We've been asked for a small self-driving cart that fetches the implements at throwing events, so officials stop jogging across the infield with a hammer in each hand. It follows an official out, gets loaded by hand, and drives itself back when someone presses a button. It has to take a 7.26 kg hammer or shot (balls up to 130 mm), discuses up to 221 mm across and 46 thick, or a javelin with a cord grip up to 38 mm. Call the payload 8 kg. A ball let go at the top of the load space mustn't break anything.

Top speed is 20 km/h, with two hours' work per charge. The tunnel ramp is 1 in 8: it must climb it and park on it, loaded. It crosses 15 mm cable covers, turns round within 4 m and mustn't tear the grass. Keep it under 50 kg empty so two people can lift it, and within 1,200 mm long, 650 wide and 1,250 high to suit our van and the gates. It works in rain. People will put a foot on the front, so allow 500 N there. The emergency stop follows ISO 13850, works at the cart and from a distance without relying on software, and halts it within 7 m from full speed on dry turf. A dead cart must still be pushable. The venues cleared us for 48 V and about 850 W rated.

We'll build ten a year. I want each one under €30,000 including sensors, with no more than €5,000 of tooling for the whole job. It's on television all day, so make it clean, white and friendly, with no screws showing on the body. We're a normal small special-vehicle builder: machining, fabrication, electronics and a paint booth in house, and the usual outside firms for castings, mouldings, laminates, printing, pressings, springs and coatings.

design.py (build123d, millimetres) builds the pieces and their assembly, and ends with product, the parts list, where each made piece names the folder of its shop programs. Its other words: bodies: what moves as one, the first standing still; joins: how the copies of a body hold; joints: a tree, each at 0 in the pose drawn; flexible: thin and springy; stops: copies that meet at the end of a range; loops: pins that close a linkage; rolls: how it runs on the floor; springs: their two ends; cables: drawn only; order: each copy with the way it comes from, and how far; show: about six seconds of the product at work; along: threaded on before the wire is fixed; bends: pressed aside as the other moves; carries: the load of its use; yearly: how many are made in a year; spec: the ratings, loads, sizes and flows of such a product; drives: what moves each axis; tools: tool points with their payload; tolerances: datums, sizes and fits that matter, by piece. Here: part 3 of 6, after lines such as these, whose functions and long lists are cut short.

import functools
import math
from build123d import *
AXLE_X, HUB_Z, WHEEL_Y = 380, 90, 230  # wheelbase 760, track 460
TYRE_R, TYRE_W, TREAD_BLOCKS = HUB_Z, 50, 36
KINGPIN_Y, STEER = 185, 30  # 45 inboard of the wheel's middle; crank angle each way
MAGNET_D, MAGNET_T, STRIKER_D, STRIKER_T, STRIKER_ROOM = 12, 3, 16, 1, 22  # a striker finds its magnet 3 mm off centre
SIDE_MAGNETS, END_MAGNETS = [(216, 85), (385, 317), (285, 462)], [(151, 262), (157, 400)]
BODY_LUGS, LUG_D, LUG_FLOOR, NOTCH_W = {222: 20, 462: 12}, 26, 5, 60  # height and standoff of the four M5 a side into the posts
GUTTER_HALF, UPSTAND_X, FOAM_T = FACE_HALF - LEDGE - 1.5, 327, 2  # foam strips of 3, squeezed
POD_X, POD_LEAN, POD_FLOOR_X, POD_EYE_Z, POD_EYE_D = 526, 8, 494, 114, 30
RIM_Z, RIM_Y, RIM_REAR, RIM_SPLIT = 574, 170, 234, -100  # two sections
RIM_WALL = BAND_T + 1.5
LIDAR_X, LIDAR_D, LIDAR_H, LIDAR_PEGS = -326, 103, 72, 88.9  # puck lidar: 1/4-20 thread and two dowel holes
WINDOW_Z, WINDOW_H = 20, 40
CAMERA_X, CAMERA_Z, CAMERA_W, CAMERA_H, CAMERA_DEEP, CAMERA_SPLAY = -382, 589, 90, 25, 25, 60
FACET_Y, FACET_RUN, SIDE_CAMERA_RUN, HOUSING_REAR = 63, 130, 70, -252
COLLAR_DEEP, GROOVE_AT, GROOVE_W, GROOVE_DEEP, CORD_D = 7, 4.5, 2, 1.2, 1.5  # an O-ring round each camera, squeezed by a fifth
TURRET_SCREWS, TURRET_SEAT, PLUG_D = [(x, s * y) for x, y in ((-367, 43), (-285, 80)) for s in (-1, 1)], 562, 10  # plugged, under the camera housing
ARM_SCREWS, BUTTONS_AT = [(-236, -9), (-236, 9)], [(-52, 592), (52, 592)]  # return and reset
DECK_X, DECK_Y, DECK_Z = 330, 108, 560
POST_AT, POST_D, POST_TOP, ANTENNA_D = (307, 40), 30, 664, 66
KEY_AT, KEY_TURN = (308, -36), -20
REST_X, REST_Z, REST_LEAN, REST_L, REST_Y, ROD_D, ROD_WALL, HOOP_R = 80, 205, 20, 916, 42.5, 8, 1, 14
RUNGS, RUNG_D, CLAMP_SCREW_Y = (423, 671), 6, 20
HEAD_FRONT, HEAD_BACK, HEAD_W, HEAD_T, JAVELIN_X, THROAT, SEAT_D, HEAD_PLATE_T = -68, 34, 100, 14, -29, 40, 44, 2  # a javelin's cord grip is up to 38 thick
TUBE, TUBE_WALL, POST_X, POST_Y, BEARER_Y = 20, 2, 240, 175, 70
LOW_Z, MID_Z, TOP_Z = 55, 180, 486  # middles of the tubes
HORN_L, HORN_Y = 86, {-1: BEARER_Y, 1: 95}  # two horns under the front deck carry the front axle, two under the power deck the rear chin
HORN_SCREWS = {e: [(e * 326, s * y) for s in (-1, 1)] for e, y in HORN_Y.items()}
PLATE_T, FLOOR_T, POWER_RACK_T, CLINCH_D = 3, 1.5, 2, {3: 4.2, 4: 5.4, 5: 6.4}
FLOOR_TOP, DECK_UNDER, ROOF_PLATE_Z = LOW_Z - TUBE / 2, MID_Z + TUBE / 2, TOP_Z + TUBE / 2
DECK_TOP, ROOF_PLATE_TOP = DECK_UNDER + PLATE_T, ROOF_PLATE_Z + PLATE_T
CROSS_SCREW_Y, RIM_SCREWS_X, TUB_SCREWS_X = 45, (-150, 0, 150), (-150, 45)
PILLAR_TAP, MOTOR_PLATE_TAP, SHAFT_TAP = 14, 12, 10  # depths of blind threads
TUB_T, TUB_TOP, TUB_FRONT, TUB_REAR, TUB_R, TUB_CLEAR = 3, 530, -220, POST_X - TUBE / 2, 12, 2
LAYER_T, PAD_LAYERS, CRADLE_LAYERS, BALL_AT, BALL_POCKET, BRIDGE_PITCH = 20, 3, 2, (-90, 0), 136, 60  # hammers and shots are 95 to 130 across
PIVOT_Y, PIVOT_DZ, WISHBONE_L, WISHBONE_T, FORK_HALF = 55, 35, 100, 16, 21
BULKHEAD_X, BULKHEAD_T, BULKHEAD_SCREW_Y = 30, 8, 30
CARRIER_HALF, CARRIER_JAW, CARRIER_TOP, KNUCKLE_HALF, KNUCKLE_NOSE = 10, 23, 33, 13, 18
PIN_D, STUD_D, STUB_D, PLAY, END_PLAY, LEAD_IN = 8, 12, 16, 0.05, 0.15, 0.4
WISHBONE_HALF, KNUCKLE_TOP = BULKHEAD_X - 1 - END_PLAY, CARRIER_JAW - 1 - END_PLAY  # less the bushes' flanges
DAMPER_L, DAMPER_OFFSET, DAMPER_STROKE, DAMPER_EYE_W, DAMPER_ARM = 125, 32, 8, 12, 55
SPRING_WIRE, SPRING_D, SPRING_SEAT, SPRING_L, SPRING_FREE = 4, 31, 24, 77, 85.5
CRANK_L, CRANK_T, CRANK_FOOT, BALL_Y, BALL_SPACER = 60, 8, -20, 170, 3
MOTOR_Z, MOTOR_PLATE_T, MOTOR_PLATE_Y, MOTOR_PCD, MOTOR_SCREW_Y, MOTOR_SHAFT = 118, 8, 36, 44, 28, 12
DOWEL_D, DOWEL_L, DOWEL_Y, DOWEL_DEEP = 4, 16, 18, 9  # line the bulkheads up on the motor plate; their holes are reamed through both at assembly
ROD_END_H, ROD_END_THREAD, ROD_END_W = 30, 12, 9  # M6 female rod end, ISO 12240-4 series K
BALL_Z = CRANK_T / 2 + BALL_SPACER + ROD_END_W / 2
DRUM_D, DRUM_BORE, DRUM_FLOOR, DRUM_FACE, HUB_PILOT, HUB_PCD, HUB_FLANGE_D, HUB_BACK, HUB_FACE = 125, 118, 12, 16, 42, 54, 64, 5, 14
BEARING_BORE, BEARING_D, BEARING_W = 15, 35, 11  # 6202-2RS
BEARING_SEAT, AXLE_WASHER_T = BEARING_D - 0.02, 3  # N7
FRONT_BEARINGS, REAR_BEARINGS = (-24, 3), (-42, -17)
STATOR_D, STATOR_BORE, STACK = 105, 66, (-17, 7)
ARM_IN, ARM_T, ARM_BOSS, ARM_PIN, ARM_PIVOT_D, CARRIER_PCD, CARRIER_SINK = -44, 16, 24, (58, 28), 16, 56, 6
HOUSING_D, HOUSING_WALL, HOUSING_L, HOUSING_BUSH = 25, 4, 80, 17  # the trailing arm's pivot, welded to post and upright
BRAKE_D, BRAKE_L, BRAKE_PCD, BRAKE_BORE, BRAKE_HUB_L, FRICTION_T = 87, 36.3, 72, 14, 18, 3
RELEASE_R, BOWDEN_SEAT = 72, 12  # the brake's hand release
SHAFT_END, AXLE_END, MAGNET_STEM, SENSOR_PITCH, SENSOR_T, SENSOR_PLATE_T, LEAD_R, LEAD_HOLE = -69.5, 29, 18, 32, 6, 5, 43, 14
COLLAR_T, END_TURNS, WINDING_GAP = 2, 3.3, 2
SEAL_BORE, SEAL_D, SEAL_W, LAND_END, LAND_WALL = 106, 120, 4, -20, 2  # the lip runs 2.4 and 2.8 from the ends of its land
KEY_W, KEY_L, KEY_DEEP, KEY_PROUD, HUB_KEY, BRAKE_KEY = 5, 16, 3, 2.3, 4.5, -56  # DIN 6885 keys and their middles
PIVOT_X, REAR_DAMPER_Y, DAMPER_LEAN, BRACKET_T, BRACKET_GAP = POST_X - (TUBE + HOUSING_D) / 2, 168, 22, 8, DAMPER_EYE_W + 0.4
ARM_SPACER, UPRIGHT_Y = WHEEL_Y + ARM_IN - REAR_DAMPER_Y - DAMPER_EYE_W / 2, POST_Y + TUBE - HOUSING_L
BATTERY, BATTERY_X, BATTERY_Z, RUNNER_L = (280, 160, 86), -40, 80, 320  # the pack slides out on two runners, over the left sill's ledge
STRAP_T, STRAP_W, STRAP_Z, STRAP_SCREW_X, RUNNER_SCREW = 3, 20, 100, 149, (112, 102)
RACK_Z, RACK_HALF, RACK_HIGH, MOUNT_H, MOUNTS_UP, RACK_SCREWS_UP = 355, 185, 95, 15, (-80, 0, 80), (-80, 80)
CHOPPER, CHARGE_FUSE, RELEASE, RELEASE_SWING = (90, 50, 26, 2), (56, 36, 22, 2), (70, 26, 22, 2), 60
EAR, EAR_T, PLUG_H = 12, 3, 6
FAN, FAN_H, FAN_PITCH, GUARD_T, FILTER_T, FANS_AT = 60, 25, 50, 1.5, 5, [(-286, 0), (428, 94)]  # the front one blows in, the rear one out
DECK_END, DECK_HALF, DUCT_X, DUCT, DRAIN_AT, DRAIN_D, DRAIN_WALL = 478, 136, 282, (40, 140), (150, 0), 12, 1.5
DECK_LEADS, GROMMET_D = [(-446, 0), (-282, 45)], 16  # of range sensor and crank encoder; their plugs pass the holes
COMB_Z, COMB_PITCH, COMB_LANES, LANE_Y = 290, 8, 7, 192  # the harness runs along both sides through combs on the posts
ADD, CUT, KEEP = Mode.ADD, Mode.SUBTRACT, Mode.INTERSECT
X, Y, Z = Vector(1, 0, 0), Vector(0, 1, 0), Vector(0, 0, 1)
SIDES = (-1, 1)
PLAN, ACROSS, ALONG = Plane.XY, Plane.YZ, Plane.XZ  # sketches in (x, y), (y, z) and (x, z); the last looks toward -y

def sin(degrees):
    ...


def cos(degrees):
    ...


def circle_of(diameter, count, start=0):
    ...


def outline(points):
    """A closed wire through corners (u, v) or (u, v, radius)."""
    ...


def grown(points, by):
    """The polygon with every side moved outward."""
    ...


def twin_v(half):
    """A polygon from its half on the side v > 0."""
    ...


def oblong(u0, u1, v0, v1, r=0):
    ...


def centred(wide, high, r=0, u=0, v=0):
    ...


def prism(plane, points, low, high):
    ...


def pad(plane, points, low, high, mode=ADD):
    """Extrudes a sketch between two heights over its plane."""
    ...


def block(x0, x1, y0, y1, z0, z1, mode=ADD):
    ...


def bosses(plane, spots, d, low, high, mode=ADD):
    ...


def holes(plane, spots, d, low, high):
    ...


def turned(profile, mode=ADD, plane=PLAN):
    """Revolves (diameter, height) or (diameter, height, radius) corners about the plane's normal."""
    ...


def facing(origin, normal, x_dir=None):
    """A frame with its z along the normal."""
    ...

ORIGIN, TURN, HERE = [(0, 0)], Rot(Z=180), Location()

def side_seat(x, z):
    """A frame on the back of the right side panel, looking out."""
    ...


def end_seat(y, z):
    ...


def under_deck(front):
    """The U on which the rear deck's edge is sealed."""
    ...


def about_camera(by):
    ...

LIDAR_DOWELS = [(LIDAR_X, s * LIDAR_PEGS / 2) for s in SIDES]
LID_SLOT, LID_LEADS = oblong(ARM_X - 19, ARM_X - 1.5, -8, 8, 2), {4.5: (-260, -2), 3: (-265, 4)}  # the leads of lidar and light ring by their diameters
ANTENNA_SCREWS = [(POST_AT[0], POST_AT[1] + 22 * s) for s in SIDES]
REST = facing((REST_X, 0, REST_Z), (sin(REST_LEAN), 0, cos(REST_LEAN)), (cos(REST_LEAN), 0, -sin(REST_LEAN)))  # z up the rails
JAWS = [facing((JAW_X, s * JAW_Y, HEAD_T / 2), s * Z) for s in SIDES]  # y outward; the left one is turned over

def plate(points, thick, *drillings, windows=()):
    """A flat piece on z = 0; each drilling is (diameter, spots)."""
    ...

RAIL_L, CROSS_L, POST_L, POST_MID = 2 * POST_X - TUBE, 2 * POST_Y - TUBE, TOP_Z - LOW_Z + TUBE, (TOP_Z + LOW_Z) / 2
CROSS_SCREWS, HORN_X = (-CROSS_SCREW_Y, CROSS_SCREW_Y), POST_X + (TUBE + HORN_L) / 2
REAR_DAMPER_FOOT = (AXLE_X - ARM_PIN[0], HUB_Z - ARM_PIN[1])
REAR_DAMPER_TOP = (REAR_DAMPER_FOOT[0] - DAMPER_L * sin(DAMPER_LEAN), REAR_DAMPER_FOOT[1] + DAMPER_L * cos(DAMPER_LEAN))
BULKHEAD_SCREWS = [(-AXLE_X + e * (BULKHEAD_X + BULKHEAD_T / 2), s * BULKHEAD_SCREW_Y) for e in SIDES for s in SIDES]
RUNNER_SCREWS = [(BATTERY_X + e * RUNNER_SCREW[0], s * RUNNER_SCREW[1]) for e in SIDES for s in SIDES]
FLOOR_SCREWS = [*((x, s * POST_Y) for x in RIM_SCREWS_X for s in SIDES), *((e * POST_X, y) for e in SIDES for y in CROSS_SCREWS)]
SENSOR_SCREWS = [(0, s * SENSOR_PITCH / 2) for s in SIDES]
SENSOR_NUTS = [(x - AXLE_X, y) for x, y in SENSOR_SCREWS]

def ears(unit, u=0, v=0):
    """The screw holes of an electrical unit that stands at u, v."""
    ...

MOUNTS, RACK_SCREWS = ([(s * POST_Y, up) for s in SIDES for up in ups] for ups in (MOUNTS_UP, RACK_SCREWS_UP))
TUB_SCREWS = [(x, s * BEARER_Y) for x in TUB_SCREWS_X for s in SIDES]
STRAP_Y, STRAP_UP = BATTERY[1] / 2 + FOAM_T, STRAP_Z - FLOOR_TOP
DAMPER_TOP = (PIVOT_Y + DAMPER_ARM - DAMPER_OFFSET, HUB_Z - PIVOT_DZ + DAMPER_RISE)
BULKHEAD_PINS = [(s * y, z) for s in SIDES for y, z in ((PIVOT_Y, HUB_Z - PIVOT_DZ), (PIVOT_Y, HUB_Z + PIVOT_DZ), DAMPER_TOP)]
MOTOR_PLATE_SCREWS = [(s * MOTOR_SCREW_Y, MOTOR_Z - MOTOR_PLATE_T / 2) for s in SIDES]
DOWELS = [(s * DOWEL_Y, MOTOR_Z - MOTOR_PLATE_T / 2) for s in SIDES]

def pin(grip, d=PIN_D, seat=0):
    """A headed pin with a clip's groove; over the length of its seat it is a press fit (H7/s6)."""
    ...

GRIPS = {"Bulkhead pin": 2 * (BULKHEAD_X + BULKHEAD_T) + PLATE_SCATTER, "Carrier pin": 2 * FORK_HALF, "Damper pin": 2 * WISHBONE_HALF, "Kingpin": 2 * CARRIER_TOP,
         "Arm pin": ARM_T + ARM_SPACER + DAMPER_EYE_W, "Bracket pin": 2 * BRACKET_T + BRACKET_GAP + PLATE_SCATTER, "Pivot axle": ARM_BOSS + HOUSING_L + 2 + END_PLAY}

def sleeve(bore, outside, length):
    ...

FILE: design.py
def make_motor_plate():
    """Its two milled edges hold the bulkheads square, and set the wishbones' end play."""
    with BuildPart() as seat:
        add(plate(centred(2 * BULKHEAD_X, 2 * MOTOR_PLATE_Y, 2), MOTOR_PLATE_T, (32.5, ORIGIN), (5.5, circle_of(MOTOR_PCD, 4, 45))))
        for e in SIDES:
            holes(ACROSS, [(y, MOTOR_PLATE_T / 2) for y, _ in MOTOR_PLATE_SCREWS], 4, e * BULKHEAD_X, e * (BULKHEAD_X - MOTOR_PLATE_TAP))
            holes(ACROSS, [(y, MOTOR_PLATE_T / 2) for y, _ in DOWELS], DOWEL_D, e * BULKHEAD_X, e * (BULKHEAD_X - DOWEL_DEEP))
    return seat.part


CRANK_HUB, CRANK_FACE, CRANK_NECK, CRANK_TOP, CRANK_SEAT, CRANK_TAP = 30, -4, 14, 13, -4, 14.5
CRANK_SCREWS, SHAFT_FLAT, CRANK_CLAMP_T = [(s * 10, 5) for s in SIDES], -5, 8


def make_crank():
    """Pushed home on the end of the gear motor's 12 mm shaft; the boss below carries the encoder's magnet."""
    half = CRANK_HUB / 2
    with BuildPart() as crank:
        bosses(PLAN, ORIGIN, 20, CRANK_FOOT, -CRANK_T / 2)
        block(-half, CRANK_FACE, -half, half, -CRANK_T / 2 - 0.5, 0, CUT)
        pad(PLAN, oblong(CRANK_FACE, CRANK_NECK, -half, half, 1), -CRANK_T / 2, CRANK_TOP)
        pad(PLAN, twin_v([(CRANK_L + 7, 7, 6), (CRANK_NECK - 1, half)]), -CRANK_T / 2, CRANK_T / 2)
        holes(PLAN, ORIGIN, MOTOR_SHAFT, CRANK_SEAT, CRANK_TOP)
        holes(PLAN, ORIGIN, 5, CRANK_FOOT, CRANK_SEAT)
        holes(PLAN, [(CRANK_L, 0)], 6.1, -CRANK_T / 2, CRANK_T / 2)
        holes(ACROSS, CRANK_SCREWS, 5, CRANK_FACE, CRANK_FACE + CRANK_TAP)
    return crank.part


def make_crank_clamp():
    """Two screws draw it onto the shaft's flat, 1 mm short of the crank: 8 kN hold 40 N m without play."""
    return plate(centred(CRANK_HUB, 16, 3, v=CRANK_SCREWS[0][1]), CRANK_CLAMP_T, (5.5, CRANK_SCREWS))


TIE_ROD_L, TIE_THREAD = BALL_Y - 2 * (ROD_END_H - 10), 18


def make_tie_rod():
    half = TIE_ROD_L / 2
    with BuildPart() as rod:
        turned(twin_v([(0, half), (4.6, half), (6, half - 0.7), (6, half - TIE_THREAD - 3), (8, half - TIE_THREAD - 4)]))
    return rod.part


# ---------------------------------------------------------------- wheels and hub motors; z runs outward from the wheel's middle plane

HUB_SCREWS, CARRIER_SCREWS, BRAKE_SCREWS = circle_of(HUB_PCD, 4, 45), circle_of(CARRIER_PCD, 4, 45), circle_of(BRAKE_PCD, 3, 60)
CARRIER_BACK, CARRIER_FACE, ARM_L = ARM_IN + ARM_T, STACK[0] - END_TURNS - WINDING_GAP, AXLE_X - PIVOT_X
COLLAR = REAR_BEARINGS[1] + BEARING_W  # of the drive shaft
EDGE = -TYRE_W / 2  # the wheel's inboard face
DRUM_LIP, SNAP_D, SNAP_Z, COVER_D = 22, 119, 18.5, 132


def make_drum():
    """The wheel's rim, and at the rear the motor's rotor cup."""
    with BuildPart() as drum:
        turned([(HUB_PILOT, DRUM_FLOOR), (DRUM_BORE - 4, DRUM_FLOOR), (DRUM_BORE - 4, STACK[1] + 1), (DRUM_BORE, STACK[1] + 1), (DRUM_BORE, EDGE + SEAL_W),
                (SEAL_D, EDGE + SEAL_W), (SEAL_D, EDGE + 0.5), (SEAL_D + 1, EDGE), (COVER_D, EDGE), (COVER_D, EDGE + 3), (DRUM_D, EDGE + 3), (DRUM_D, DRUM_LIP - 0.8), (DRUM_D - 1.6, DRUM_LIP), (SNAP_D + 1, DRUM_LIP), (SNAP_D, DRUM_LIP - 0.5),
                (SNAP_D, SNAP_Z), (SNAP_D + 1.4, SNAP_Z), (SNAP_D + 1.4, DRUM_FACE), (HUB_PILOT, DRUM_FACE)])
        with Locations(*((x, y, DRUM_FACE) for x, y in HUB_SCREWS)):
            CounterSinkHole(2.25, 4.5, DRUM_FACE - DRUM_FLOOR, 90)
    return drum.part


def make_wheel_cover():
    """Six catches snap under the drum's lip; it is levered off at its rim."""
    face, root, back, barb = TYRE_W / 2, DRUM_LIP + 1.8, SNAP_D - 2.4, SNAP_D + 0.9
    with BuildPart() as catch:
        turned([(back, root + 0.5), (back, DRUM_FACE + 0.4), (SNAP_D - 0.6, DRUM_FACE + 0.4), (barb, SNAP_Z - 0.6), (barb, SNAP_Z - 0.1), (SNAP_D - 0.2, SNAP_Z - 0.1), (SNAP_D - 0.2, root + 0.5)])
        block(0, COVER_D, -4, 4, 0, face, KEEP)
    with BuildPart() as cover:
        turned([(21.5, DRUM_FACE + 1.5), (33, DRUM_FACE + 1.5), (back - 5, DRUM_LIP + 0.5), (back - 2, root), (SNAP_D + 1.6, root), (SNAP_D + 1.6, DRUM_LIP), (COVER_D, DRUM_LIP), (COVER_D, face + 0.5, 2),
                (SNAP_D, face + 0.5, 10), (32, face - 5.5, 1.5), (29, face, 1.5), (21.5, face, 1)])
        with PolarLocations(0, 6):
            add(catch.part)
    return cover.part


def hub_flange():
    """The outside of both hubs, from the flange's back to the face."""
    return [(HUB_FLANGE_D, HUB_BACK), (HUB_FLANGE_D, DRUM_FLOOR), (HUB_PILOT - PLAY, DRUM_FLOOR), (HUB_PILOT - PLAY, HUB_FACE - 0.5), (HUB_PILOT - PLAY - 1, HUB_FACE)]


def make_front_hub():
    inner, outer = FRONT_BEARINGS
    with BuildPart() as hub:
        turned([(44, inner), (44, HUB_BACK), *hub_flange(), (BEARING_D + 0.8, HUB_FACE), (BEARING_SEAT, HUB_FACE - 0.4), (BEARING_SEAT, outer), (31, outer), (31, inner + BEARING_W),
                (BEARING_SEAT, inner + BEARING_W), (BEARING_SEAT, inner + 0.4), (BEARING_D + 0.8, inner)])
        holes(PLAN, HUB_SCREWS, 4, HUB_BACK, DRUM_FLOOR)
    return hub.part


def make_drive_hub():
    back = COLLAR + COLLAR_T
    with BuildPart() as hub:
        turned([(26, back), (26, HUB_BACK), *hub_flange(), (BEARING_BORE, HUB_FACE), (BEARING_BORE, back + 0.5), (BEARING_BORE + 1, back)])
        block(0, BEARING_BORE / 2 + KEY_PROUD, -KEY_W / 2, KEY_W / 2, back, HUB_FACE, CUT)
        holes(PLAN, HUB_SCREWS, 4, HUB_BACK, DRUM_FLOOR)
    return hub.part


def axle_nose():
    """The end of a 15 mm journal, and its M10 thread."""
    return [(BEARING_BORE, HUB_FACE - 1), (BEARING_BORE - 1, HUB_FACE - 0.5), (10, HUB_FACE - 0.5), (10, AXLE_END - 1), (8, AXLE_END), (0, AXLE_END)]


STUB_HOLE, STUB_SINK = PIN_D + 0.5, 12


def make_stub_axle():
    """Slides into the knuckle with retaining compound; before that sets, the kingpin finds the countersunk cross hole and locks it."""
    kingpin, seat = KINGPIN_Y - WHEEL_Y, FRONT_BEARINGS[0]
    tail, nose = kingpin - KNUCKLE_HALF, kingpin + KNUCKLE_NOSE
    with BuildPart() as axle:
        turned([(0, tail), (STUB_D - 1, tail), (STUB_D - 0.03, tail + 1), (STUB_D - 0.03, nose), (20, nose), (20, seat), (BEARING_BORE, seat), *axle_nose()])
        holes(ALONG, [(0, kingpin)], STUB_HOLE, -10, 10)
        for s in SIDES:
            with Locations(facing((0, s * STUB_D / 2, kingpin), s * Y)):
                CounterSinkHole(STUB_HOLE / 2, STUB_SINK / 2, STUB_D / 2, 90)
    return axle.part

KEYWAYS = ((HUB_KEY, BEARING_BORE), (BRAKE_KEY, BRAKE_BORE))
BRAKE_GROOVE = (13.4, ARM_IN - FRICTION_T - BRAKE_HUB_L - 0.1, ARM_IN - FRICTION_T - BRAKE_HUB_L - 1.2)  # DIN 471 14
BEARING_GROOVE = (14.3, REAR_BEARINGS[0] - 0.1, REAR_BEARINGS[0] - 1.2)  # DIN 471 15


def make_drive_shaft():
    """Hub and drum are built on it. It enters the bearings 16 mm before the magnets reach the stator, and guides them home."""
    def groove(d, root, near, far):
        return [(d, far), (root, far), (root, near), (d, near)]

    step = ARM_IN - FRICTION_T
    with BuildPart() as shaft:
        turned([(0, SHAFT_END), (BRAKE_BORE - 1, SHAFT_END), (BRAKE_BORE, SHAFT_END + 0.5), *groove(BRAKE_BORE, *BRAKE_GROOVE), (BRAKE_BORE, step), (BEARING_BORE - 0.3, step), (BEARING_BORE, step + 1),
                *groove(BEARING_BORE, *BEARING_GROOVE), (BEARING_BORE, COLLAR), (20, COLLAR), (20, COLLAR + COLLAR_T), (BEARING_BORE, COLLAR + COLLAR_T), *axle_nose()])
        holes(PLAN, ORIGIN, 5, SHAFT_END, SHAFT_END + SHAFT_TAP)
        for z, d in KEYWAYS:
            pad(ACROSS, centred(KEY_W, KEY_L, KEY_W / 2, v=z), d / 2 - KEY_DEEP, d, CUT)
    return shaft.part


def make_front_sleeve():
    return sleeve(BEARING_BORE + 0.1, 20, FRONT_BEARINGS[1] - FRONT_BEARINGS[0] - BEARING_W)


def make_rear_sleeve():
    return sleeve(BEARING_BORE + 0.1, 20, REAR_BEARINGS[1] - REAR_BEARINGS[0] - BEARING_W)


RECESS = (STATOR_BORE + 4, SEAL_BORE - 2 * LAND_WALL)


def turned_carrier():
    """The stator carrier before its recess and holes."""
    inner, outer, end = *REAR_BEARINGS, HUB_BACK - 1
    with BuildPart() as carrier:
        turned([(HUB_PILOT - PLAY - 1, inner), (HUB_PILOT - PLAY, inner + 0.5), (HUB_PILOT - PLAY, CARRIER_BACK), (SEAL_BORE - 2, CARRIER_BACK), (SEAL_BORE, CARRIER_BACK + 2), (SEAL_BORE, LAND_END),
                (RECESS[0], LAND_END), (RECESS[0], STACK[0]), (STATOR_BORE - PLAY, STACK[0]), (STATOR_BORE - PLAY, end - 0.5), (STATOR_BORE - PLAY - 1, end), (STATOR_BORE - 10, end), (STATOR_BORE - 10, outer + BEARING_W),
                (BEARING_D + 0.8, outer + BEARING_W), (BEARING_SEAT, outer + BEARING_W - 0.4), (BEARING_SEAT, outer),
                (31, outer), (31, inner + BEARING_W), (BEARING_SEAT, inner + BEARING_W), (BEARING_SEAT, inner + 0.4), (BEARING_D + 0.8, inner)])
    return carrier.part


def make_stator_carrier():
    """Holds stator and bearings, and closes the drum; the seal goes onto its rim from behind. The rim reaches on round the winding, as the seal's land."""
    with BuildPart() as carrier:
        add(turned_carrier())
        turned(oblong(*RECESS, CARRIER_FACE, LAND_END), CUT)
        holes(PLAN, CARRIER_SCREWS, 5, CARRIER_BACK, CARRIER_BACK + PILLAR_TAP)
        holes(PLAN, [(LEAD_R, 0)], LEAD_HOLE, CARRIER_BACK, 0)
    return carrier.part


ARM_PINS, ARM_BOSS_D, ARM_WINDOW = [(-ARM_PIN[0], s * ARM_PIN[1]) for s in SIDES], 30, 22
ARM_HOLES, ARM_HOLE_D, PIVOT_BORE, PIVOT_BORE_DEEP = [(-ARM_PIN[0] - 30 - 22 * k, 0) for k in range(3)], 14, 10, 92


def make_trailing_arm():
    """About the axle, its inboard face on z = 0; turned over, with the damper's pin in the other hole, it serves on the other side."""
    eye, (x, y) = [(-ARM_L, 0)], ARM_PINS[1]
    with BuildPart() as arm:
        pad(PLAN, twin_v([(LEAD_R - 8, 12, 12), (28, 38, 10), (8, 39, 10), (-30, 29, 30), (x + 4, y + 13, 12), (x - 12, y + 9, 10), (x - 20, 16, 20), (-ARM_L - 16, 15.5, 14)]), 0, ARM_T)
        bosses(PLAN, eye, ARM_BOSS_D, ARM_T, ARM_BOSS)
        holes(PLAN, eye, ARM_PIVOT_D, 0, ARM_BOSS)
        holes(PLAN, ORIGIN, HUB_PILOT, 0, ARM_T)
        holes(PLAN, ARM_PINS, STUD_D, 0, ARM_T)
        holes(PLAN, [(x, 0)], ARM_WINDOW, 0, ARM_T)
        holes(PLAN, ARM_HOLES, ARM_HOLE_D, 0, ARM_T)
        holes(PLAN, BRAKE_SCREWS, 4, 0, ARM_T)
        holes(PLAN, CARRIER_SCREWS, 5.5, 0, ARM_T)
        holes(PLAN, CARRIER_SCREWS, 10, 0, CARRIER_SINK)
    return arm.part


def make_pivot_axle():
    """Drilled hollow from its head."""
    with BuildPart() as axle:
        add(pin(GRIPS["Pivot axle"], ARM_PIVOT_D, ARM_BOSS))
        holes(PLAN, ORIGIN, PIVOT_BORE, -PIVOT_BORE_DEEP, 2)
    return axle.part


def make_friction_plate():
    with BuildPart() as disc:
        turned(oblong(HUB_PILOT, BRAKE_D, 0, FRICTION_T))
        holes(PLAN, BRAKE_SCREWS, 4.5, 0, FRICTION_T)
    return disc.part


def make_sensor_plate():
    rim = [(x, y, 7 if k % 2 == 0 else 40) for k, (x, y) in enumerate(spot for pair in zip(circle_of(BRAKE_PCD + 36, 3, 60), circle_of(50, 3, 120)) for spot in pair)]
    return plate(rim, SENSOR_PLATE_T, (4.5, BRAKE_SCREWS), (14, ORIGIN), (3, SENSOR_SCREWS))


# ---------------------------------------------------------------- bought parts

def hexagon(across_flats):
    return circle_of(across_flats / cos(30), 6)


def screw(d, length, head, key, socket):
    top = max(z for _, z, *_ in head)
    with BuildPart() as bolt:
        turned([(0, -length), (d * 0.8, -length), (d, d * 0.1 - length), *head, (0, top)])
        pad(PLAN, hexagon(key), top - socket, top, CUT)
    return bolt.part


def cap_screw(d, length):
    """ISO 4762"""
    head = {3: 5.5, 4: 7, 5: 8.5, 6: 10}[d]
    return screw(d, length, [(d, 0), (head, 0), (head, d * 0.9), (head * 0.9, d)], {3: 2.5}.get(d, d - 1), d * 0.55)


def button_screw(d, length):
    """ISO 7380"""
    return screw(d, length, [(d, 0), (d * 1.9, 0), (d * 1.9, d * 0.08), (d * 1.72, d * 0.22), (d * 0.8, d * 0.55)], d * 0.6, d * 0.35)


def countersunk_screw(d, length):
    """ISO 10642"""
    return screw(d, length, [(d, -d * 0.62), (d * 2.24, 0)], d * 0.6, d * 0.44)


def set_screw(d, length):
    """ISO 4026"""
    return screw(d, length, [(d, 0)], d / 2, d / 2)


def nut(d, across_flats, high, collar=0):
    with BuildPart() as hexed:
        pad(PLAN, hexagon(across_flats), 0, high)
        if collar:
            turned([(0, high), (across_flats * 0.94, high), (across_flats * 0.8, high + collar), (0, high + collar)])
        holes(PLAN, ORIGIN, d, 0, high + collar)
    return hexed.part


def insert(d, length):
    with BuildPart() as brass:
        turned(oblong(d, d + 1, -length, 0))
    return brass.part


def rivet_nut(d):
    with BuildPart() as shank:
        turned([(d + 0.2, 0), (d + 4, 0), (d + 2, -1), (d + 2, -d - 7), (d, -d - 7), (d, -4), (d + 0.2, -4)])
    return shank.part


def make_spacer_nut():
    """A rivet nut whose thick head holds the tub off the rail."""
    with BuildPart() as shank:
        add(rivet_nut(5))
        add(sleeve(5.2, 12, TUB_CLEAR))
    return shank.part


def dowel(d, length):
    """ISO 2338"""
    with BuildPart() as peg:
        turned([(0, 0), (0.8 * d, 0), (d, 0.1 * d), (d, length - 0.1 * d), (0.8 * d, length), (0, length)])
    return peg.part


def clinch_nut(d):
    across, high = {3: (6.3, 1.5), 4: (7.9, 2), 5: (8.7, 2)}[d]
    with BuildPart() as body:
        turned([(d, high), (across, high), (across, 0), (CLINCH_D[d], 0), (CLINCH_D[d], -0.9), (d, -0.9)])
    return body.part


def make_lead_grommet():
    d = GROMMET_D
    with BuildPart() as grommet:
        turned([(3, -2), (d - 1, -2), (d + 1, -0.5), (d + 1, 0), (d, 0), (d, PLATE_T), (d + 4, PLATE_T), (d + 4, PLATE_T + 1.5), (3, PLATE_T + 1.5)])
    return grommet.part


def make_lid_seal():
    return plate(LID_SLOT, 4, *((d, [at]) for d, at in LID_LEADS.items()))


def make_flush_plug():
    with BuildPart() as stopper:
        turned([(0, 0), (PLUG_D + 0.4, 0), (PLUG_D + 0.4, -4), (PLUG_D - 1, -6), (PLUG_D - 2.4, -6), (PLUG_D - 2.4, -1), (0, -1)])
    return stopper.part


def make_deck_seal():
    return plate(under_deck(RIM_REAR - RIM_WALL), FOAM_T)


def make_camera_seal():
    """With its free cord, in the middle of its groove."""
    path = outline(about_camera(GROOVE_DEEP / 2))
    with BuildPart() as ring:
        with BuildSketch(Plane(path @ 0, z_dir=path % 0)):
            Circle(CORD_D / 2)
        sweep(path=path)
    return ring.part


def make_grommet():
    """The frame of the brushes that close the power deck's duct round the cables"""
    with BuildPart() as edging:
        pad(PLAN, grown(centred(*DUCT, 12), 3), -1.5, PLATE_T + 1.5)
        pad(PLAN, grown(centred(*DUCT, 12), 4), 0, PLATE_T, CUT)
        pad(PLAN, centred(*DUCT, 12), 0, PLATE_T)
        pad(PLAN, grown(centred(*DUCT, 12), -1.5), -2, PLATE_T + 2, CUT)
    return edging.part


def e_clip(groove, outside, thick):
    """DIN 6799, its mouth toward -x."""
    with BuildPart() as clip:
        turned(oblong(groove, outside, 0, thick))
        pad(PLAN, twin_v([(0, groove * 0.44), (-groove * 0.3, groove * 0.44), (-outside, groove * 0.6)]), 0, thick, CUT)
    return clip.part


def bush(bore, length):
    """Flanged plain bush; the flange's underside lies on z = 0."""
    flange = {8: 15, 16: 24}[bore]
    with BuildPart() as liner:
        turned([(bore, 1), (flange, 1), (flange, 0), (bore + 2, 0), (bore + 2, 1.8 - length), (bore + 1.4, 1 - length), (bore, 1 - length)])
    return liner.part


def make_inner_ring():
    return sleeve(BEARING_BORE, 21.4, BEARING_W)


def make_outer_ring():
    with BuildPart() as ring:
        turned([(21.6, 0.3), (27.3, 0.3), (27.3, 0), (BEARING_D, 0), (BEARING_D, BEARING_W), (27.3, BEARING_W), (27.3, BEARING_W - 0.3), (21.6, BEARING_W - 0.3)])
    return ring.part


def make_key():
    return plate(centred(KEY_L, KEY_W, KEY_W / 2), KEY_W)


def make_magnet():
    with BuildPart() as disc:
        bosses(PLAN, ORIGIN, MAGNET_D, 0, MAGNET_T)
    return disc.part


def make_tyre():
    half, d = TYRE_W / 2, 2 * TYRE_R
    with BuildPart() as tyre:
        turned(twin_v([(DRUM_D, half - 3.2), (COVER_D + 2, half - 3.2), (COVER_D + 2, half), (d - 5, half, 9), (d, 9), (d - 7, 8.5), (d - 7, 6), (d, 5.5)]))
        add([Rot(Z=360 / TREAD_BLOCKS * (k + (s > 0) / 2)) * prism(ALONG, [(TYRE_R + 1, 0), (TYRE_R - 3.6, 0), (TYRE_R - 5.5, s * (half - 5)), (TYRE_R - 12, s * (half + 0.5)), (TYRE_R + 1, s * (half + 0.5))], -2.2, 2.2)
             for k in range(TREAD_BLOCKS) for s in SIDES], mode=CUT)
    return tyre.part


def make_stator():
    """Eighteen wound teeth and their end turns."""
    low, high = STACK
    with BuildPart() as stator:
        turned([(STATOR_BORE, low), (72, low), (72, low - END_TURNS, 2), (99, low - END_TURNS, 2), (99, low), (STATOR_D, low), (STATOR_D, high), (99, high), (99, high + END_TURNS, 2), (72, high + END_TURNS, 2), (72, high), (STATOR_BORE, high)])
        with PolarLocations(45.5, 18, 10):
            with Locations((0, 0, (low + high) / 2)):
                Box(16, 2, high - low + 8, mode=CUT)
    return stator.part


def make_rotor_ring():
    """Twenty magnets in a steel ring."""
    low, high = STACK[0] - 1, STACK[1] + 1
    with BuildPart() as ring:
        turned(oblong(STATOR_D + 1.2, DRUM_BORE - PLAY, low, high))
        with PolarLocations(STATOR_D / 2 + 1.5, 20):
            with Locations((0, 0, (low + high) / 2)):
                Box(4, 2, high - low, mode=CUT)
    return ring.part


def make_lip_seal():
    """As fitted; free, its lip is 1 mm smaller and its rim 0.3 larger."""
    with BuildPart() as seal:
        turned([(SEAL_D, 0), (SEAL_D, SEAL_W), (SEAL_D - 4, SEAL_W), (SEAL_D - 4, 1.5), (SEAL_BORE + 3, 1.5), (SEAL_BORE + 1, 2.5), (SEAL_BORE, 2.2), (SEAL_BORE, 1.4), (SEAL_BORE + 2, 0)])
    return seal.part


def make_brake():
    """Coil, springs and armature, with the release yoke and the seat of its cable; the mounting face lies on z = 0."""
    r = BRAKE_D / 2
    with BuildPart() as brake:
        pad(PLAN, twin_v([(-5, r + 5, 2), (r - 12, r + 5, 20), (r + 6, 16, 20), (RELEASE_R + 6, 6, 4)]), 22, 25)
        holes(PLAN, ORIGIN, BRAKE_D + 2, 22, 25)
        bosses(ALONG, [(0, 23.5)], 6, -r - 4, r + 4)
        pad(PLAN, oblong(r - 4, RELEASE_R + 6, -6, 6, 2), BRAKE_L - 4, BRAKE_L - 1)
        bosses(PLAN, [(RELEASE_R, 0)], 8, BRAKE_L - 1, BRAKE_L + BOWDEN_SEAT)
        turned([(0, 6.1), (BRAKE_D - 1, 6.1), (BRAKE_D - 1, 11), (BRAKE_D - 4, 11), (BRAKE_D - 4, 11.3), (BRAKE_D, 11.3), (BRAKE_D, BRAKE_L - 1), (BRAKE_D - 2, BRAKE_L), (0, BRAKE_L)])
        bosses(PLAN, BRAKE_SCREWS, 8, 0, 6.1)
        holes(PLAN, BRAKE_SCREWS, 4.3, 0, BRAKE_L)
        holes(PLAN, ORIGIN, 25, 0, BRAKE_L)
    return brake.part


def make_brake_seal():
    """Stretched over friction plate and coil body, it shuts the rotor's slot and the air gap."""
    return sleeve(BRAKE_D, BRAKE_D + 2, FRICTION_T + 16)


def make_brake_rotor():
    with BuildPart() as rotor:
        turned([(BRAKE_BORE, 0), (24, 0), (24, 0.1), (62, 0.1), (62, 6), (24, 6), (24, BRAKE_HUB_L), (BRAKE_BORE, BRAKE_HUB_L)])
        block(0, BRAKE_BORE / 2 + KEY_PROUD, -KEY_W / 2, KEY_W / 2, 0, BRAKE_HUB_L, CUT)
    return rotor.part


def make_angle_sensor():
    return plate(twin_v([(12, 8, 8), (5, 21, 4.5), (-5, 21, 4.5), (-12, 8, 8)]), SENSOR_T, (3.4, SENSOR_SCREWS))


def make_sensor_magnet():
    with BuildPart() as stem:
        turned([(0, -6), (5, -6), (5, 0), (10, 0), (10, MAGNET_STEM), (0, MAGNET_STEM)])
        pad(PLAN, hexagon(11), 0, 4)
    return stem.part


def damper_eye(z):
    bosses(ACROSS, [(0, z)], 18, -DAMPER_EYE_W / 2, DAMPER_EYE_W / 2)
    holes(ACROSS, [(0, z)], STUD_D, -DAMPER_EYE_W / 2, DAMPER_EYE_W / 2)


PISTON = (63, 69)


def make_damper_body():
    seat = SPRING_SEAT + SPRING_L
    with BuildPart() as body:
        turned([(0, DAMPER_L - 7), (10, DAMPER_L - 7), (10, DAMPER_L - 13), (22, DAMPER_L - 16), (22, seat - 8), (21, seat - 8), (21, 50), (8.1, 50),
                (8.1, PISTON[0] - DAMPER_STROKE), (16, PISTON[0] - DAMPER_STROKE), (16, PISTON[1] + DAMPER_STROKE), (0, PISTON[1] + DAMPER_STROKE)])
        damper_eye(DAMPER_L)
    return body.part


def make_damper_rod():
    with BuildPart() as rod:
        turned([(0, 7), (10, 7), (10, SPRING_SEAT - 8), (SPRING_D + 2, SPRING_SEAT - 3), (SPRING_D + 2, SPRING_SEAT), (21, SPRING_SEAT), (21, SPRING_SEAT + 4), (8, SPRING_SEAT + 4), (8, PISTON[0]), (15.9, PISTON[0]), (15.9, PISTON[1]), (0, PISTON[1])])
        damper_eye(0)
    return rod.part


def make_rod_end():
    """The ball's centre is the origin, the shank points along x."""
    with BuildPart() as eye:
        bosses(PLAN, ORIGIN, 18, -3.375, 3.375)
        bosses(ACROSS, ORIGIN, 10, 7.7, ROD_END_H)
        pad(ACROSS, hexagon(11), ROD_END_H - 5, ROD_END_H)
        holes(ACROSS, ORIGIN, 6, ROD_END_H - ROD_END_THREAD, ROD_END_H)
        Sphere(6.38, mode=CUT)
    return eye.part


def make_rod_end_ball():
    with BuildPart() as ball:
        Sphere(6.35)
        Box(13, 13, ROD_END_W, mode=KEEP)
        holes(PLAN, ORIGIN, 6, -5, 5)
    return ball.part


MOTOR_L, GEARBOX_L = 165.5, 73.5  # with the slip clutch on the output


def make_steering_motor():
    """The gearbox's face lies on z = 0 and the shaft points up."""
    with BuildPart() as motor:
        turned([(12.2, 4), (32, 4), (32, 0), (56, 0), (56, -GEARBOX_L), (52, -GEARBOX_L), (52, -MOTOR_L, 1.5), (14, -MOTOR_L), (14, -MOTOR_L - PLUG_H), (0, -MOTOR_L - PLUG_H), (0, -10), (12.2, -10)])
        holes(PLAN, circle_of(MOTOR_PCD, 4, 45), 5, -10, 0)
    return motor.part


def make_steering_shaft():
    with BuildPart() as shaft:
        turned([(0, -10), (MOTOR_SHAFT, -10), (MOTOR_SHAFT, 31.6), (MOTOR_SHAFT - 0.8, 32), (0, 32)])
        block(-7, SHAFT_FLAT, -6, 6, 7, 32, CUT)
    return shaft.part


def plugs(unit):
    """Where the keyed plugs stand on a unit's top."""
    long, wide, _, count = unit
    return [((k + 0.5 - count / 2) * (long - 8) / count, min(9 - wide / 2, 0)) for k in range(count)]


def electrical_unit(unit, fins=False):
    long, wide, high, _ = unit
    with BuildPart() as case:
        pad(PLAN, centred(long + 2 * EAR, wide, 3), 0, EAR_T)
        pad(PLAN, centred(long, wide, 3), EAR_T, high)
        for u, v in plugs(unit):
            pad(PLAN, [(u - 4.5, v - 5), (u + 4.5, v - 5), (u + 4.5, v + 2), (u + 2, v + 5), (u - 4.5, v + 5)], high, high + PLUG_H)
        for k in range(int((wide - 22) / 7) * fins):
            block(-long / 2, long / 2, wide / 2 - 7 * k - 7, wide / 2 - 7 * k - 3, high - 7, high, CUT)
        holes(PLAN, ears(unit), 4.5, 0, EAR_T)
    return case.part


RELEASE_PLUGS, RELEASE_PIVOT = [(-27, 0), (-15, 0)], (4, 32)


def make_brake_release():
    """Its lever pulls two cables, which leave below, and opens the stop loop."""
    long, wide, high, _ = RELEASE
    with BuildPart() as case:
        add(electrical_unit((long, wide, high, 0)))
        for u, v in RELEASE_PLUGS:
            pad(PLAN, centred(9, 10, 1, u, v), high, high + PLUG_H)
        pad(ALONG, centred(20, 28, 6, RELEASE_PIVOT[0], high + 4), -9, 9)
        block(-10, 20, -5.1, 5.1, high, high + 20, CUT)
        holes(ALONG, [RELEASE_PIVOT], 6.1, -9, 9)
    return case.part


def make_release_lever():
    u, z = RELEASE_PIVOT
    with BuildPart() as lever:
        pad(ALONG, [(u - 7, z - 7, 6), (u + 7, z - 7, 6), (u + 4, z + 58, 3), (u - 4, z + 58, 3)], -5, 5)
        bosses(ALONG, [RELEASE_PIVOT], 6, -9, 9)
    return lever.part


BATTERY_PLUGS = [(121, 70), (98, 70), (75, 70)]  # on the left face, beside the handle


def make_battery():
    long, wide, high = BATTERY
    with BuildPart() as pack:
        block(-long / 2, long / 2, -wide / 2, wide / 2, 0, high)
        fillet(pack.edges(), 4)
        for x, z in BATTERY_PLUGS:
            pad(ALONG, centred(16, 12, 3, x, z), wide / 2, wide / 2 + 10)
        pad(PLAN, oblong(-60, 60, -wide / 2 - 40, 0, 14), 48, 62)
        pad(PLAN, oblong(-50, 50, -wide / 2 - 30, -wide / 2, 6), 48, 62, CUT)
    return pack.part


def make_fan():
    with BuildPart() as fan:
        add(plate(centred(FAN, FAN, 4), FAN_H, (FAN - 3, ORIGIN), (4.3, circle_of(FAN_PITCH * math.sqrt(2), 4, 45))))
        bosses(PLAN, ORIGIN, 31, 0, FAN_H - 2)
        with PolarLocations(22, 3):
            Box(16, 3, 3, align=(Align.CENTER, Align.CENTER, Align.MIN))
        with PolarLocations(20, 7):
            with Locations((0, 0, 13)):
                Box(13, 1.2, 17, rotation=(45, 0, 0))
    return fan.part


def make_fan_guard():
    with BuildPart() as guard:
        add(plate(centred(FAN, FAN, 4), GUARD_T, (FAN - 4, ORIGIN), (4.3, circle_of(FAN_PITCH * math.sqrt(2), 4, 45))))
        bosses(PLAN, ORIGIN, 15, 0, GUARD_T)
        for d in (27, 42):
            add(sleeve(d, d + 3, GUARD_T))
        with PolarLocations(18, 4, 45):
            Box(22, 1.5, GUARD_T, align=(Align.CENTER, Align.CENTER, Align.MIN))
    return guard.part


def make_fan_filter():
    with BuildPart() as holder:
        add(plate(centred(FAN, FAN, 4), FILTER_T, (4.3, circle_of(FAN_PITCH * math.sqrt(2), 4, 45))))
        holes(PLAN, ORIGIN, FAN - 4, FILTER_T - 1, FILTER_T)
    return holder.part


def make_strap_pad():
    return plate(centred(BATTERY[0] - 10, STRAP_W), FOAM_T)


def make_slide_pad():
    return plate(centred(TUBE, 100), MID_Z - TUBE / 2 - BATTERY_Z - BATTERY[2])


def make_thumb_screw():
    with BuildPart() as bolt:
        turned([(0, -10), (4, -10), (5, -9.5), (5, 0), (10, 0), (10, 7.5), (20, 7.5, 0.5), (20, 11.5, 0.5), (0, 11.5)])
    return bolt.part


def make_lead_seal():
    """Shuts the hole that the motor's plug has passed; split, and squeezed by a ninth."""
    with BuildPart() as seal:
        turned([(6, 0), (LEAD_HOLE + 1, 0), (LEAD_HOLE + 1, 4.5), (LEAD_HOLE - 0.4, 5.5), (6, 5.5)])
    return seal.part


def circlip(groove):
    """DIN 471, 1 thick, in its groove."""
    inner = groove / 2
    with BuildPart() as ring:
        bosses(PLAN, [(0, 0.4)], 2 * inner + 3.4, 0, 1)
        pad(PLAN, oblong(-5, 5, -inner - 3, -4, 1), 0, 1)
        holes(PLAN, ORIGIN, 2 * inner, 0, 1)
        block(-1.65, 1.65, -2 * inner, 0, 0, 1, CUT)
        holes(PLAN, [(s * 3.3, -inner - 1.1) for s in SIDES], 1.7, 0, 1)
    return ring.part


def make_rubber_mount():
    with BuildPart() as mount:
        turned([(0, -10), (4, -10), (4, 0), (15, 0), (15, 1.5), (13, MOUNT_H / 2, 12), (15, MOUNT_H - 1.5), (15, MOUNT_H), (4, MOUNT_H), (4, MOUNT_H - 6), (0, MOUNT_H - 6)])
    return mount.part


def standoff(d, high, stud, deep):
    with BuildPart() as spacer:
        pad(PLAN, hexagon({3: 5.5, 5: 10}[d]), 0, high)
        bosses(PLAN, ORIGIN, d, -stud, 0)
        holes(PLAN, ORIGIN, d, high - deep, high)
    return spacer.part


def make_camera():
    """Its face lies on z = 0, and it has a 1/4-20 thread below."""
    with BuildPart() as case:
        pad(PLAN, about_camera(0), -CAMERA_DEEP, 0)
        chamfer(case.edges().group_by(Axis.Z)[0], 1)
        pad(PLAN, about_camera(-2), -3, 0, CUT)
        holes(ALONG, [(0, -CAMERA_DEEP / 2)], 6.35, CAMERA_H / 2 - 8, CAMERA_H / 2)
    return case.part


def make_camera_glass():
    with BuildPart() as glass:
        pad(PLAN, about_camera(-2), -3, -0.3)
        for x, d in ((-33, 8), (-13, 13), (17, 9), (33, 6)):
            turned([(0, -1), (d * 0.5, -1.8), (d, -1.8), (d + 1, 0), (0, 0)], CUT, facing((x, 0, 0), Z))
    return glass.part


def make_lidar():
    with BuildPart() as puck:
        turned([(0, 0), (LIDAR_D, 0), (LIDAR_D, WINDOW_Z), (LIDAR_D - 8, WINDOW_Z), (LIDAR_D - 8, WINDOW_Z + WINDOW_H), (LIDAR_D, WINDOW_Z + WINDOW_H), (LIDAR_D, LIDAR_H, 3), (0, LIDAR_H)])
        holes(PLAN, ORIGIN, 6.35, 0, 8)
        holes(PLAN, [(0, y) for _, y in LIDAR_DOWELS], 4, 0, 5.5)
    return puck.part


def make_lidar_window():
    return sleeve(LIDAR_D - 8, LIDAR_D - 2, WINDOW_H)


def make_ground_sensor():
    with BuildPart() as bar:
        add(plate(centred(90, 17, 8), 7))
        holes(PLAN, [(-30, 0), (30, 0)], 3, 0, 5)
        holes(PLAN, [(-20, 0), (0, 0), (36, 0)], 8, 6, 7)
    return bar.part


def pod_fitting(*face):
    """A threaded barrel whose bezel lies on the floor of a pod, at z = 0."""
    with BuildPart() as unit:
        turned([(0, -26), (POD_EYE_D, -26), (POD_EYE_D, 0), (POD_EYE_D + 3, 0), (POD_EYE_D + 3, 1), *face])
    return unit.part


def make_range_sensor():
    return pod_fitting((0, 1))


def make_charge_socket():
    return pod_fitting((24, 1), (24, -12), (14, -12), (14, -2), (0, -2))


def make_socket_cap():
    with BuildPart() as cap:
        turned([(21.5, -5), (23, -5), (25, -3.5), (25, 1), (30, 1), (30, 4, 1), (0, 4), (0, 1), (21.5, 1)])
        block(-5, 5, -1, 1, 4, 10)
    return cap.part


def make_antenna():
    with BuildPart() as puck:
        turned([(0, 0), (ANTENNA_D, 0, 1), (ANTENNA_D, 6, 3), (30, 9, 60), (0, 9)])
        holes(PLAN, [(0, y - POST_AT[1]) for _, y in ANTENNA_SCREWS], 3, 0, 6)
    return puck.part


def make_isolator():
    """The panel's face lies on z = 0."""
    with BuildPart() as body:
        turned([(0, -35), (28, -35), (28, -12), (30, -12), (30, 0), (38, 0), (38, 2.5), (22, 3), (22, 6), (10.1, 6), (10.1, -11), (0, -11)])
        bosses(PLAN, [(0, -8), (0, 8)], 8, -47, -35)
    return body.part


def make_isolator_key():
    with BuildPart() as key:
        turned([(0, -11), (10, -11), (10, 6.2), (20, 6.2), (20, 9), (0, 9)])
        pad(ALONG, [(-14, 20, 2), (-4, 19, 4), (-6, 9), (9, 9), (7, 18, 4), (39, 14, 3), (39, 36, 3), (-14, 32, 3)], -2.5, 2.5)
        holes(ALONG, [(34, 31)], 3.5, -3, 3)
    return key.part


def make_push_button():
    with BuildPart() as button:
        turned([(0, -30), (19, -30), (19, -16), (22, -16), (22, 0), (25, 0), (25, 1), (22, 2.2), (17.4, 2.2), (17.4, 1.2), (17, 1.2), (17, 2.5), (0, 2.5)])
    return button.part


def make_stop_button():
    with BuildPart() as body:
        turned([(0, -40), (20, -40), (20, -16), (22, -16), (22, 0), (29.5, 0), (29.5, 11), (16.2, 11), (16.2, -2), (0, -2)])
        block(-1.5, 1.5, 10, 12.7, -2, 0)
    return body.part


def make_stop_head():
    with BuildPart() as head:
        turned([(0, 3), (16, 3), (16, 16), (30, 18), (40, 24), (40, 32, 4), (16, 35, 30), (0, 35)])
    return head.part


# ---------------------------------------------------------------- where each copy stands: left before right, front before rear

def on(plane, spots=ORIGIN, z=0, flip=False):
    """Places on a plane; flipped, they look the other way."""
    return [Plane(plane.from_local_coords((u, v, z)), plane.x_dir, -plane.z_dir if flip else plane.z_dir).location for u, v in spots]


def on_each(planes, spots=ORIGIN, z=0, flip=False):
    return [at for plane in planes for at in on(plane, spots, z, flip)]


def stand(origin, normal=Z, x_dir=None):
    return facing(origin, normal, x_dir).location


def inside(frame, origin, normal, x_dir=None):
    return frame.location * stand(origin, normal, x_dir)


def around(places):
    """The places turned to the other end and side, then as drawn."""
    return [*(TURN * at for at in places), *places]


def leaning(foot, top, pin_way):
    return facing(foot, Vector(top) - Vector(foot), pin_way)


WHEELS = [facing((e * AXLE_X, s * WHEEL_Y, HUB_Z), s * Y) for e in SIDES for s in SIDES]
FRONT, REAR = WHEELS[:2], WHEELS[2:]
KINGPINS = [facing((-AXLE_X, s * KINGPIN_Y, HUB_Z), s * Z) for s in SIDES]
WISHBONES = [facing((-AXLE_X, s * PIVOT_Y, HUB_Z + up * PIVOT_DZ), s * Z) for up in SIDES for s in SIDES]
DAMPERS = [*(leaning((-AXLE_X, s * (PIVOT_Y + DAMPER_ARM), HUB_Z - PIVOT_DZ), (-AXLE_X, s * DAMPER_TOP[0], DAMPER_TOP[1]), X) for s in SIDES),
           *(leaning((REAR_DAMPER_FOOT[0], s * REAR_DAMPER_Y, REAR_DAMPER_FOOT[1]), (REAR_DAMPER_TOP[0], s * REAR_DAMPER_Y, REAR_DAMPER_TOP[1]), Y) for s in SIDES)]
BALL_X, CRANK = CRANK_L - AXLE_X, facing((-AXLE_X, 0, HUB_Z), Z)
BALLS = [(BALL_X, y, HUB_Z + s * BALL_Z) for s in SIDES for y in (0, s * BALL_Y)]  # inner, outer
MOTOR = facing((-AXLE_X, 0, MOTOR_Z), -Z)
BRAKE_FACE, BALL_TOP = ARM_IN - FRICTION_T, BALL_Z + ROD_END_W / 2
SENSOR_FACE = BRAKE_FACE - BRAKE_L - SENSOR_PLATE_T
DATA_RACK = facing((-POST_X - TUBE / 2 - MOUNT_H - PLATE_T, 0, RACK_Z), -X, -Y)  # on the faces that carry the units
POWER_RACK = facing((POST_X + TUBE / 2 + POWER_RACK_T, 0, RACK_Z), X)
HEAD_Z = REST_L + ROD_D / 2 + HEAD_PLATE_T
SEATS = [*(side_seat(e * x, z) for e in SIDES for x, z in SIDE_MAGNETS), *(end_seat(s * y, z) for s in SIDES for y, z in END_MAGNETS)]
POD_EYE, BRIDGES = facing((POD_FLOOR_X, 0, POD_EYE_Z), X), [(BALL_AT[0] + e * BRIDGE_PITCH / 2, 0) for e in SIDES]
STRAPS = [facing((BATTERY_X, s * STRAP_Y, STRAP_Z), s * Y) for s in SIDES]
STRAP_SCREWS = [(e * STRAP_SCREW_X, 0) for e in SIDES]

JAW_PINS = [Plane(REST.location * Pos(Z=HEAD_Z) * frame.location) for frame in JAWS]
BUTTONS, ISOLATOR = [facing((HOUSING_REAR, *at), X) for at in BUTTONS_AT], facing((*KEY_AT, DECK_Z), Z, (cos(KEY_TURN), sin(KEY_TURN), 0))
PINS = {  # z toward the head, x the way that its clip comes from
    "Bulkhead pin": [facing((-AXLE_X - BULKHEAD_X - BULKHEAD_T, y, z), -X, math.copysign(1, y) * Y) for y, z in BULKHEAD_PINS],
    "Carrier pin": [facing((-AXLE_X - FORK_HALF, s * (PIVOT_Y + WISHBONE_L), HUB_Z + up * PIVOT_DZ), -X, up * Z) for up in SIDES for s in SIDES],
    "Damper pin": [facing((-AXLE_X - WISHBONE_HALF, s * (PIVOT_Y + DAMPER_ARM), HUB_Z - PIVOT_DZ), -X, -Z) for s in SIDES],
    "Kingpin": [facing((-AXLE_X, s * KINGPIN_Y, HUB_Z + CARRIER_TOP), Z, s * Y) for s in SIDES],
    "Arm pin": [facing((REAR_DAMPER_FOOT[0], s * (WHEEL_Y + CARRIER_BACK), REAR_DAMPER_FOOT[1]), s * Y, -Z) for s in SIDES],
    "Bracket pin": [facing((REAR_DAMPER_TOP[0], s * (REAR_DAMPER_Y + BRACKET_GAP / 2 + BRACKET_T), REAR_DAMPER_TOP[1]), s * Y, X) for s in SIDES],
    "Pivot axle": [facing((PIVOT_X, s * (WHEEL_Y + ARM_IN + ARM_BOSS), HUB_Z), s * Y, Z) for s in SIDES]}
DECK_SCREWS, CLAMP_SCREWS = FLOOR_SCREWS[-4:], [(s * CLAMP_SCREW_Y, TOP_Z) for s in SIDES]
RIM_SEATS = [facing((x, s * (POST_Y - TUBE / 2), TOP_Z), -s * Y) for x in RIM_SCREWS_X for s in SIDES]
LOW_SEATS, HIGH_SEATS, COMBS = ([facing((e * POST_X, s * (POST_Y + TUBE / 2), z), s * Y, -s * X) for s in SIDES for e in SIDES] for z in (*BODY_LUGS, COMB_Z))
LOW_STANDOFF, HIGH_STANDOFF = BODY_LUGS.values()
BEARINGS = [at for wheel in WHEELS for z in (FRONT_BEARINGS if wheel in FRONT else REAR_BEARINGS) for at in on(wheel, z=z)]


def on_deck(*spots, z=DECK_TOP):
    return [stand((x, y, z), Z, Y) for x, y in spots]


AT = {
    "Front post": [stand((-POST_X, s * POST_Y, POST_MID), Z, -X) for s in SIDES],
    "Rear post": [stand((POST_X, s * POST_Y, POST_MID)) for s in SIDES],
    "Cross tube": [stand((e * POST_X, 0, z), Y, way) for e in SIDES for z, way in ((LOW_Z, -Z), (MID_Z, Z), (TOP_Z, Z))][:5],
    "Clamp tube": [stand((POST_X, 0, TOP_Z), Y, Z)],
    "Rail": [stand((0, s * POST_Y, z), X, way) for s in SIDES for z, way in ((LOW_Z, -Z), (TOP_Z, -s * Y))],
    "Bearer": [stand((0, s * BEARER_Y, MID_Z), X, Z) for s in SIDES],
    "Bridge": [stand((x, y, MID_Z), Y) for x, y in BRIDGES],
    "Horn": [stand((e * HORN_X, s * y, MID_Z), e * X, Z) for e, y in HORN_Y.items() for s in SIDES],
    "Upright": on(PLAN, [(POST_X, s * UPRIGHT_Y) for s in SIDES], (LOW_Z + MID_Z) / 2),
    "Pivot housing": [stand((PIVOT_X, s * (POST_Y + (TUBE - HOUSING_L) / 2), HUB_Z), s * Y) for s in SIDES],
    "Damper bracket": [at for s in SIDES for e in SIDES for at in on(ALONG, z=-s * (REAR_DAMPER_Y + e * (BRACKET_GAP + BRACKET_T) / 2) - BRACKET_T / 2)],
    "Rivet nut": [*on(PLAN, [*HORN_SCREWS[-1], *HORN_SCREWS[1]], DECK_UNDER), *on(PLAN, FLOOR_SCREWS, FLOOR_TOP, True), *on(PLAN, [*DECK_SCREWS, *TUB_SCREWS], DECK_UNDER), *on(PLAN, DECK_SCREWS, ROOF_PLATE_Z), *on(ACROSS, CLAMP_SCREWS, TUB_REAR, True),
                  *on_each([*LOW_SEATS, *HIGH_SEATS, *COMBS])],
    "Small rivet nut": [*on(DATA_RACK, MOUNTS, -PLATE_T - MOUNT_H), *on(POWER_RACK, RACK_SCREWS, -POWER_RACK_T)],
    "Spacer nut": on_each(RIM_SEATS),
    "Cable comb": on_each(COMBS),
    "Comb screw": on_each(COMBS, z=5),
    "Floor": on(PLAN, z=FLOOR_TOP - FLOOR_T),
    "Clinch nut": on(PLAN, RUNNER_SCREWS, FLOOR_TOP - FLOOR_T, True),
    "Sensor nut": on(PLAN, SENSOR_NUTS, FLOOR_TOP - FLOOR_T, True),
    "Floor screw": on(PLAN, FLOOR_SCREWS, FLOOR_TOP - FLOOR_T, True),
    "Foot screw": on(PLAN, BULKHEAD_SCREWS, FLOOR_TOP - FLOOR_T, True),
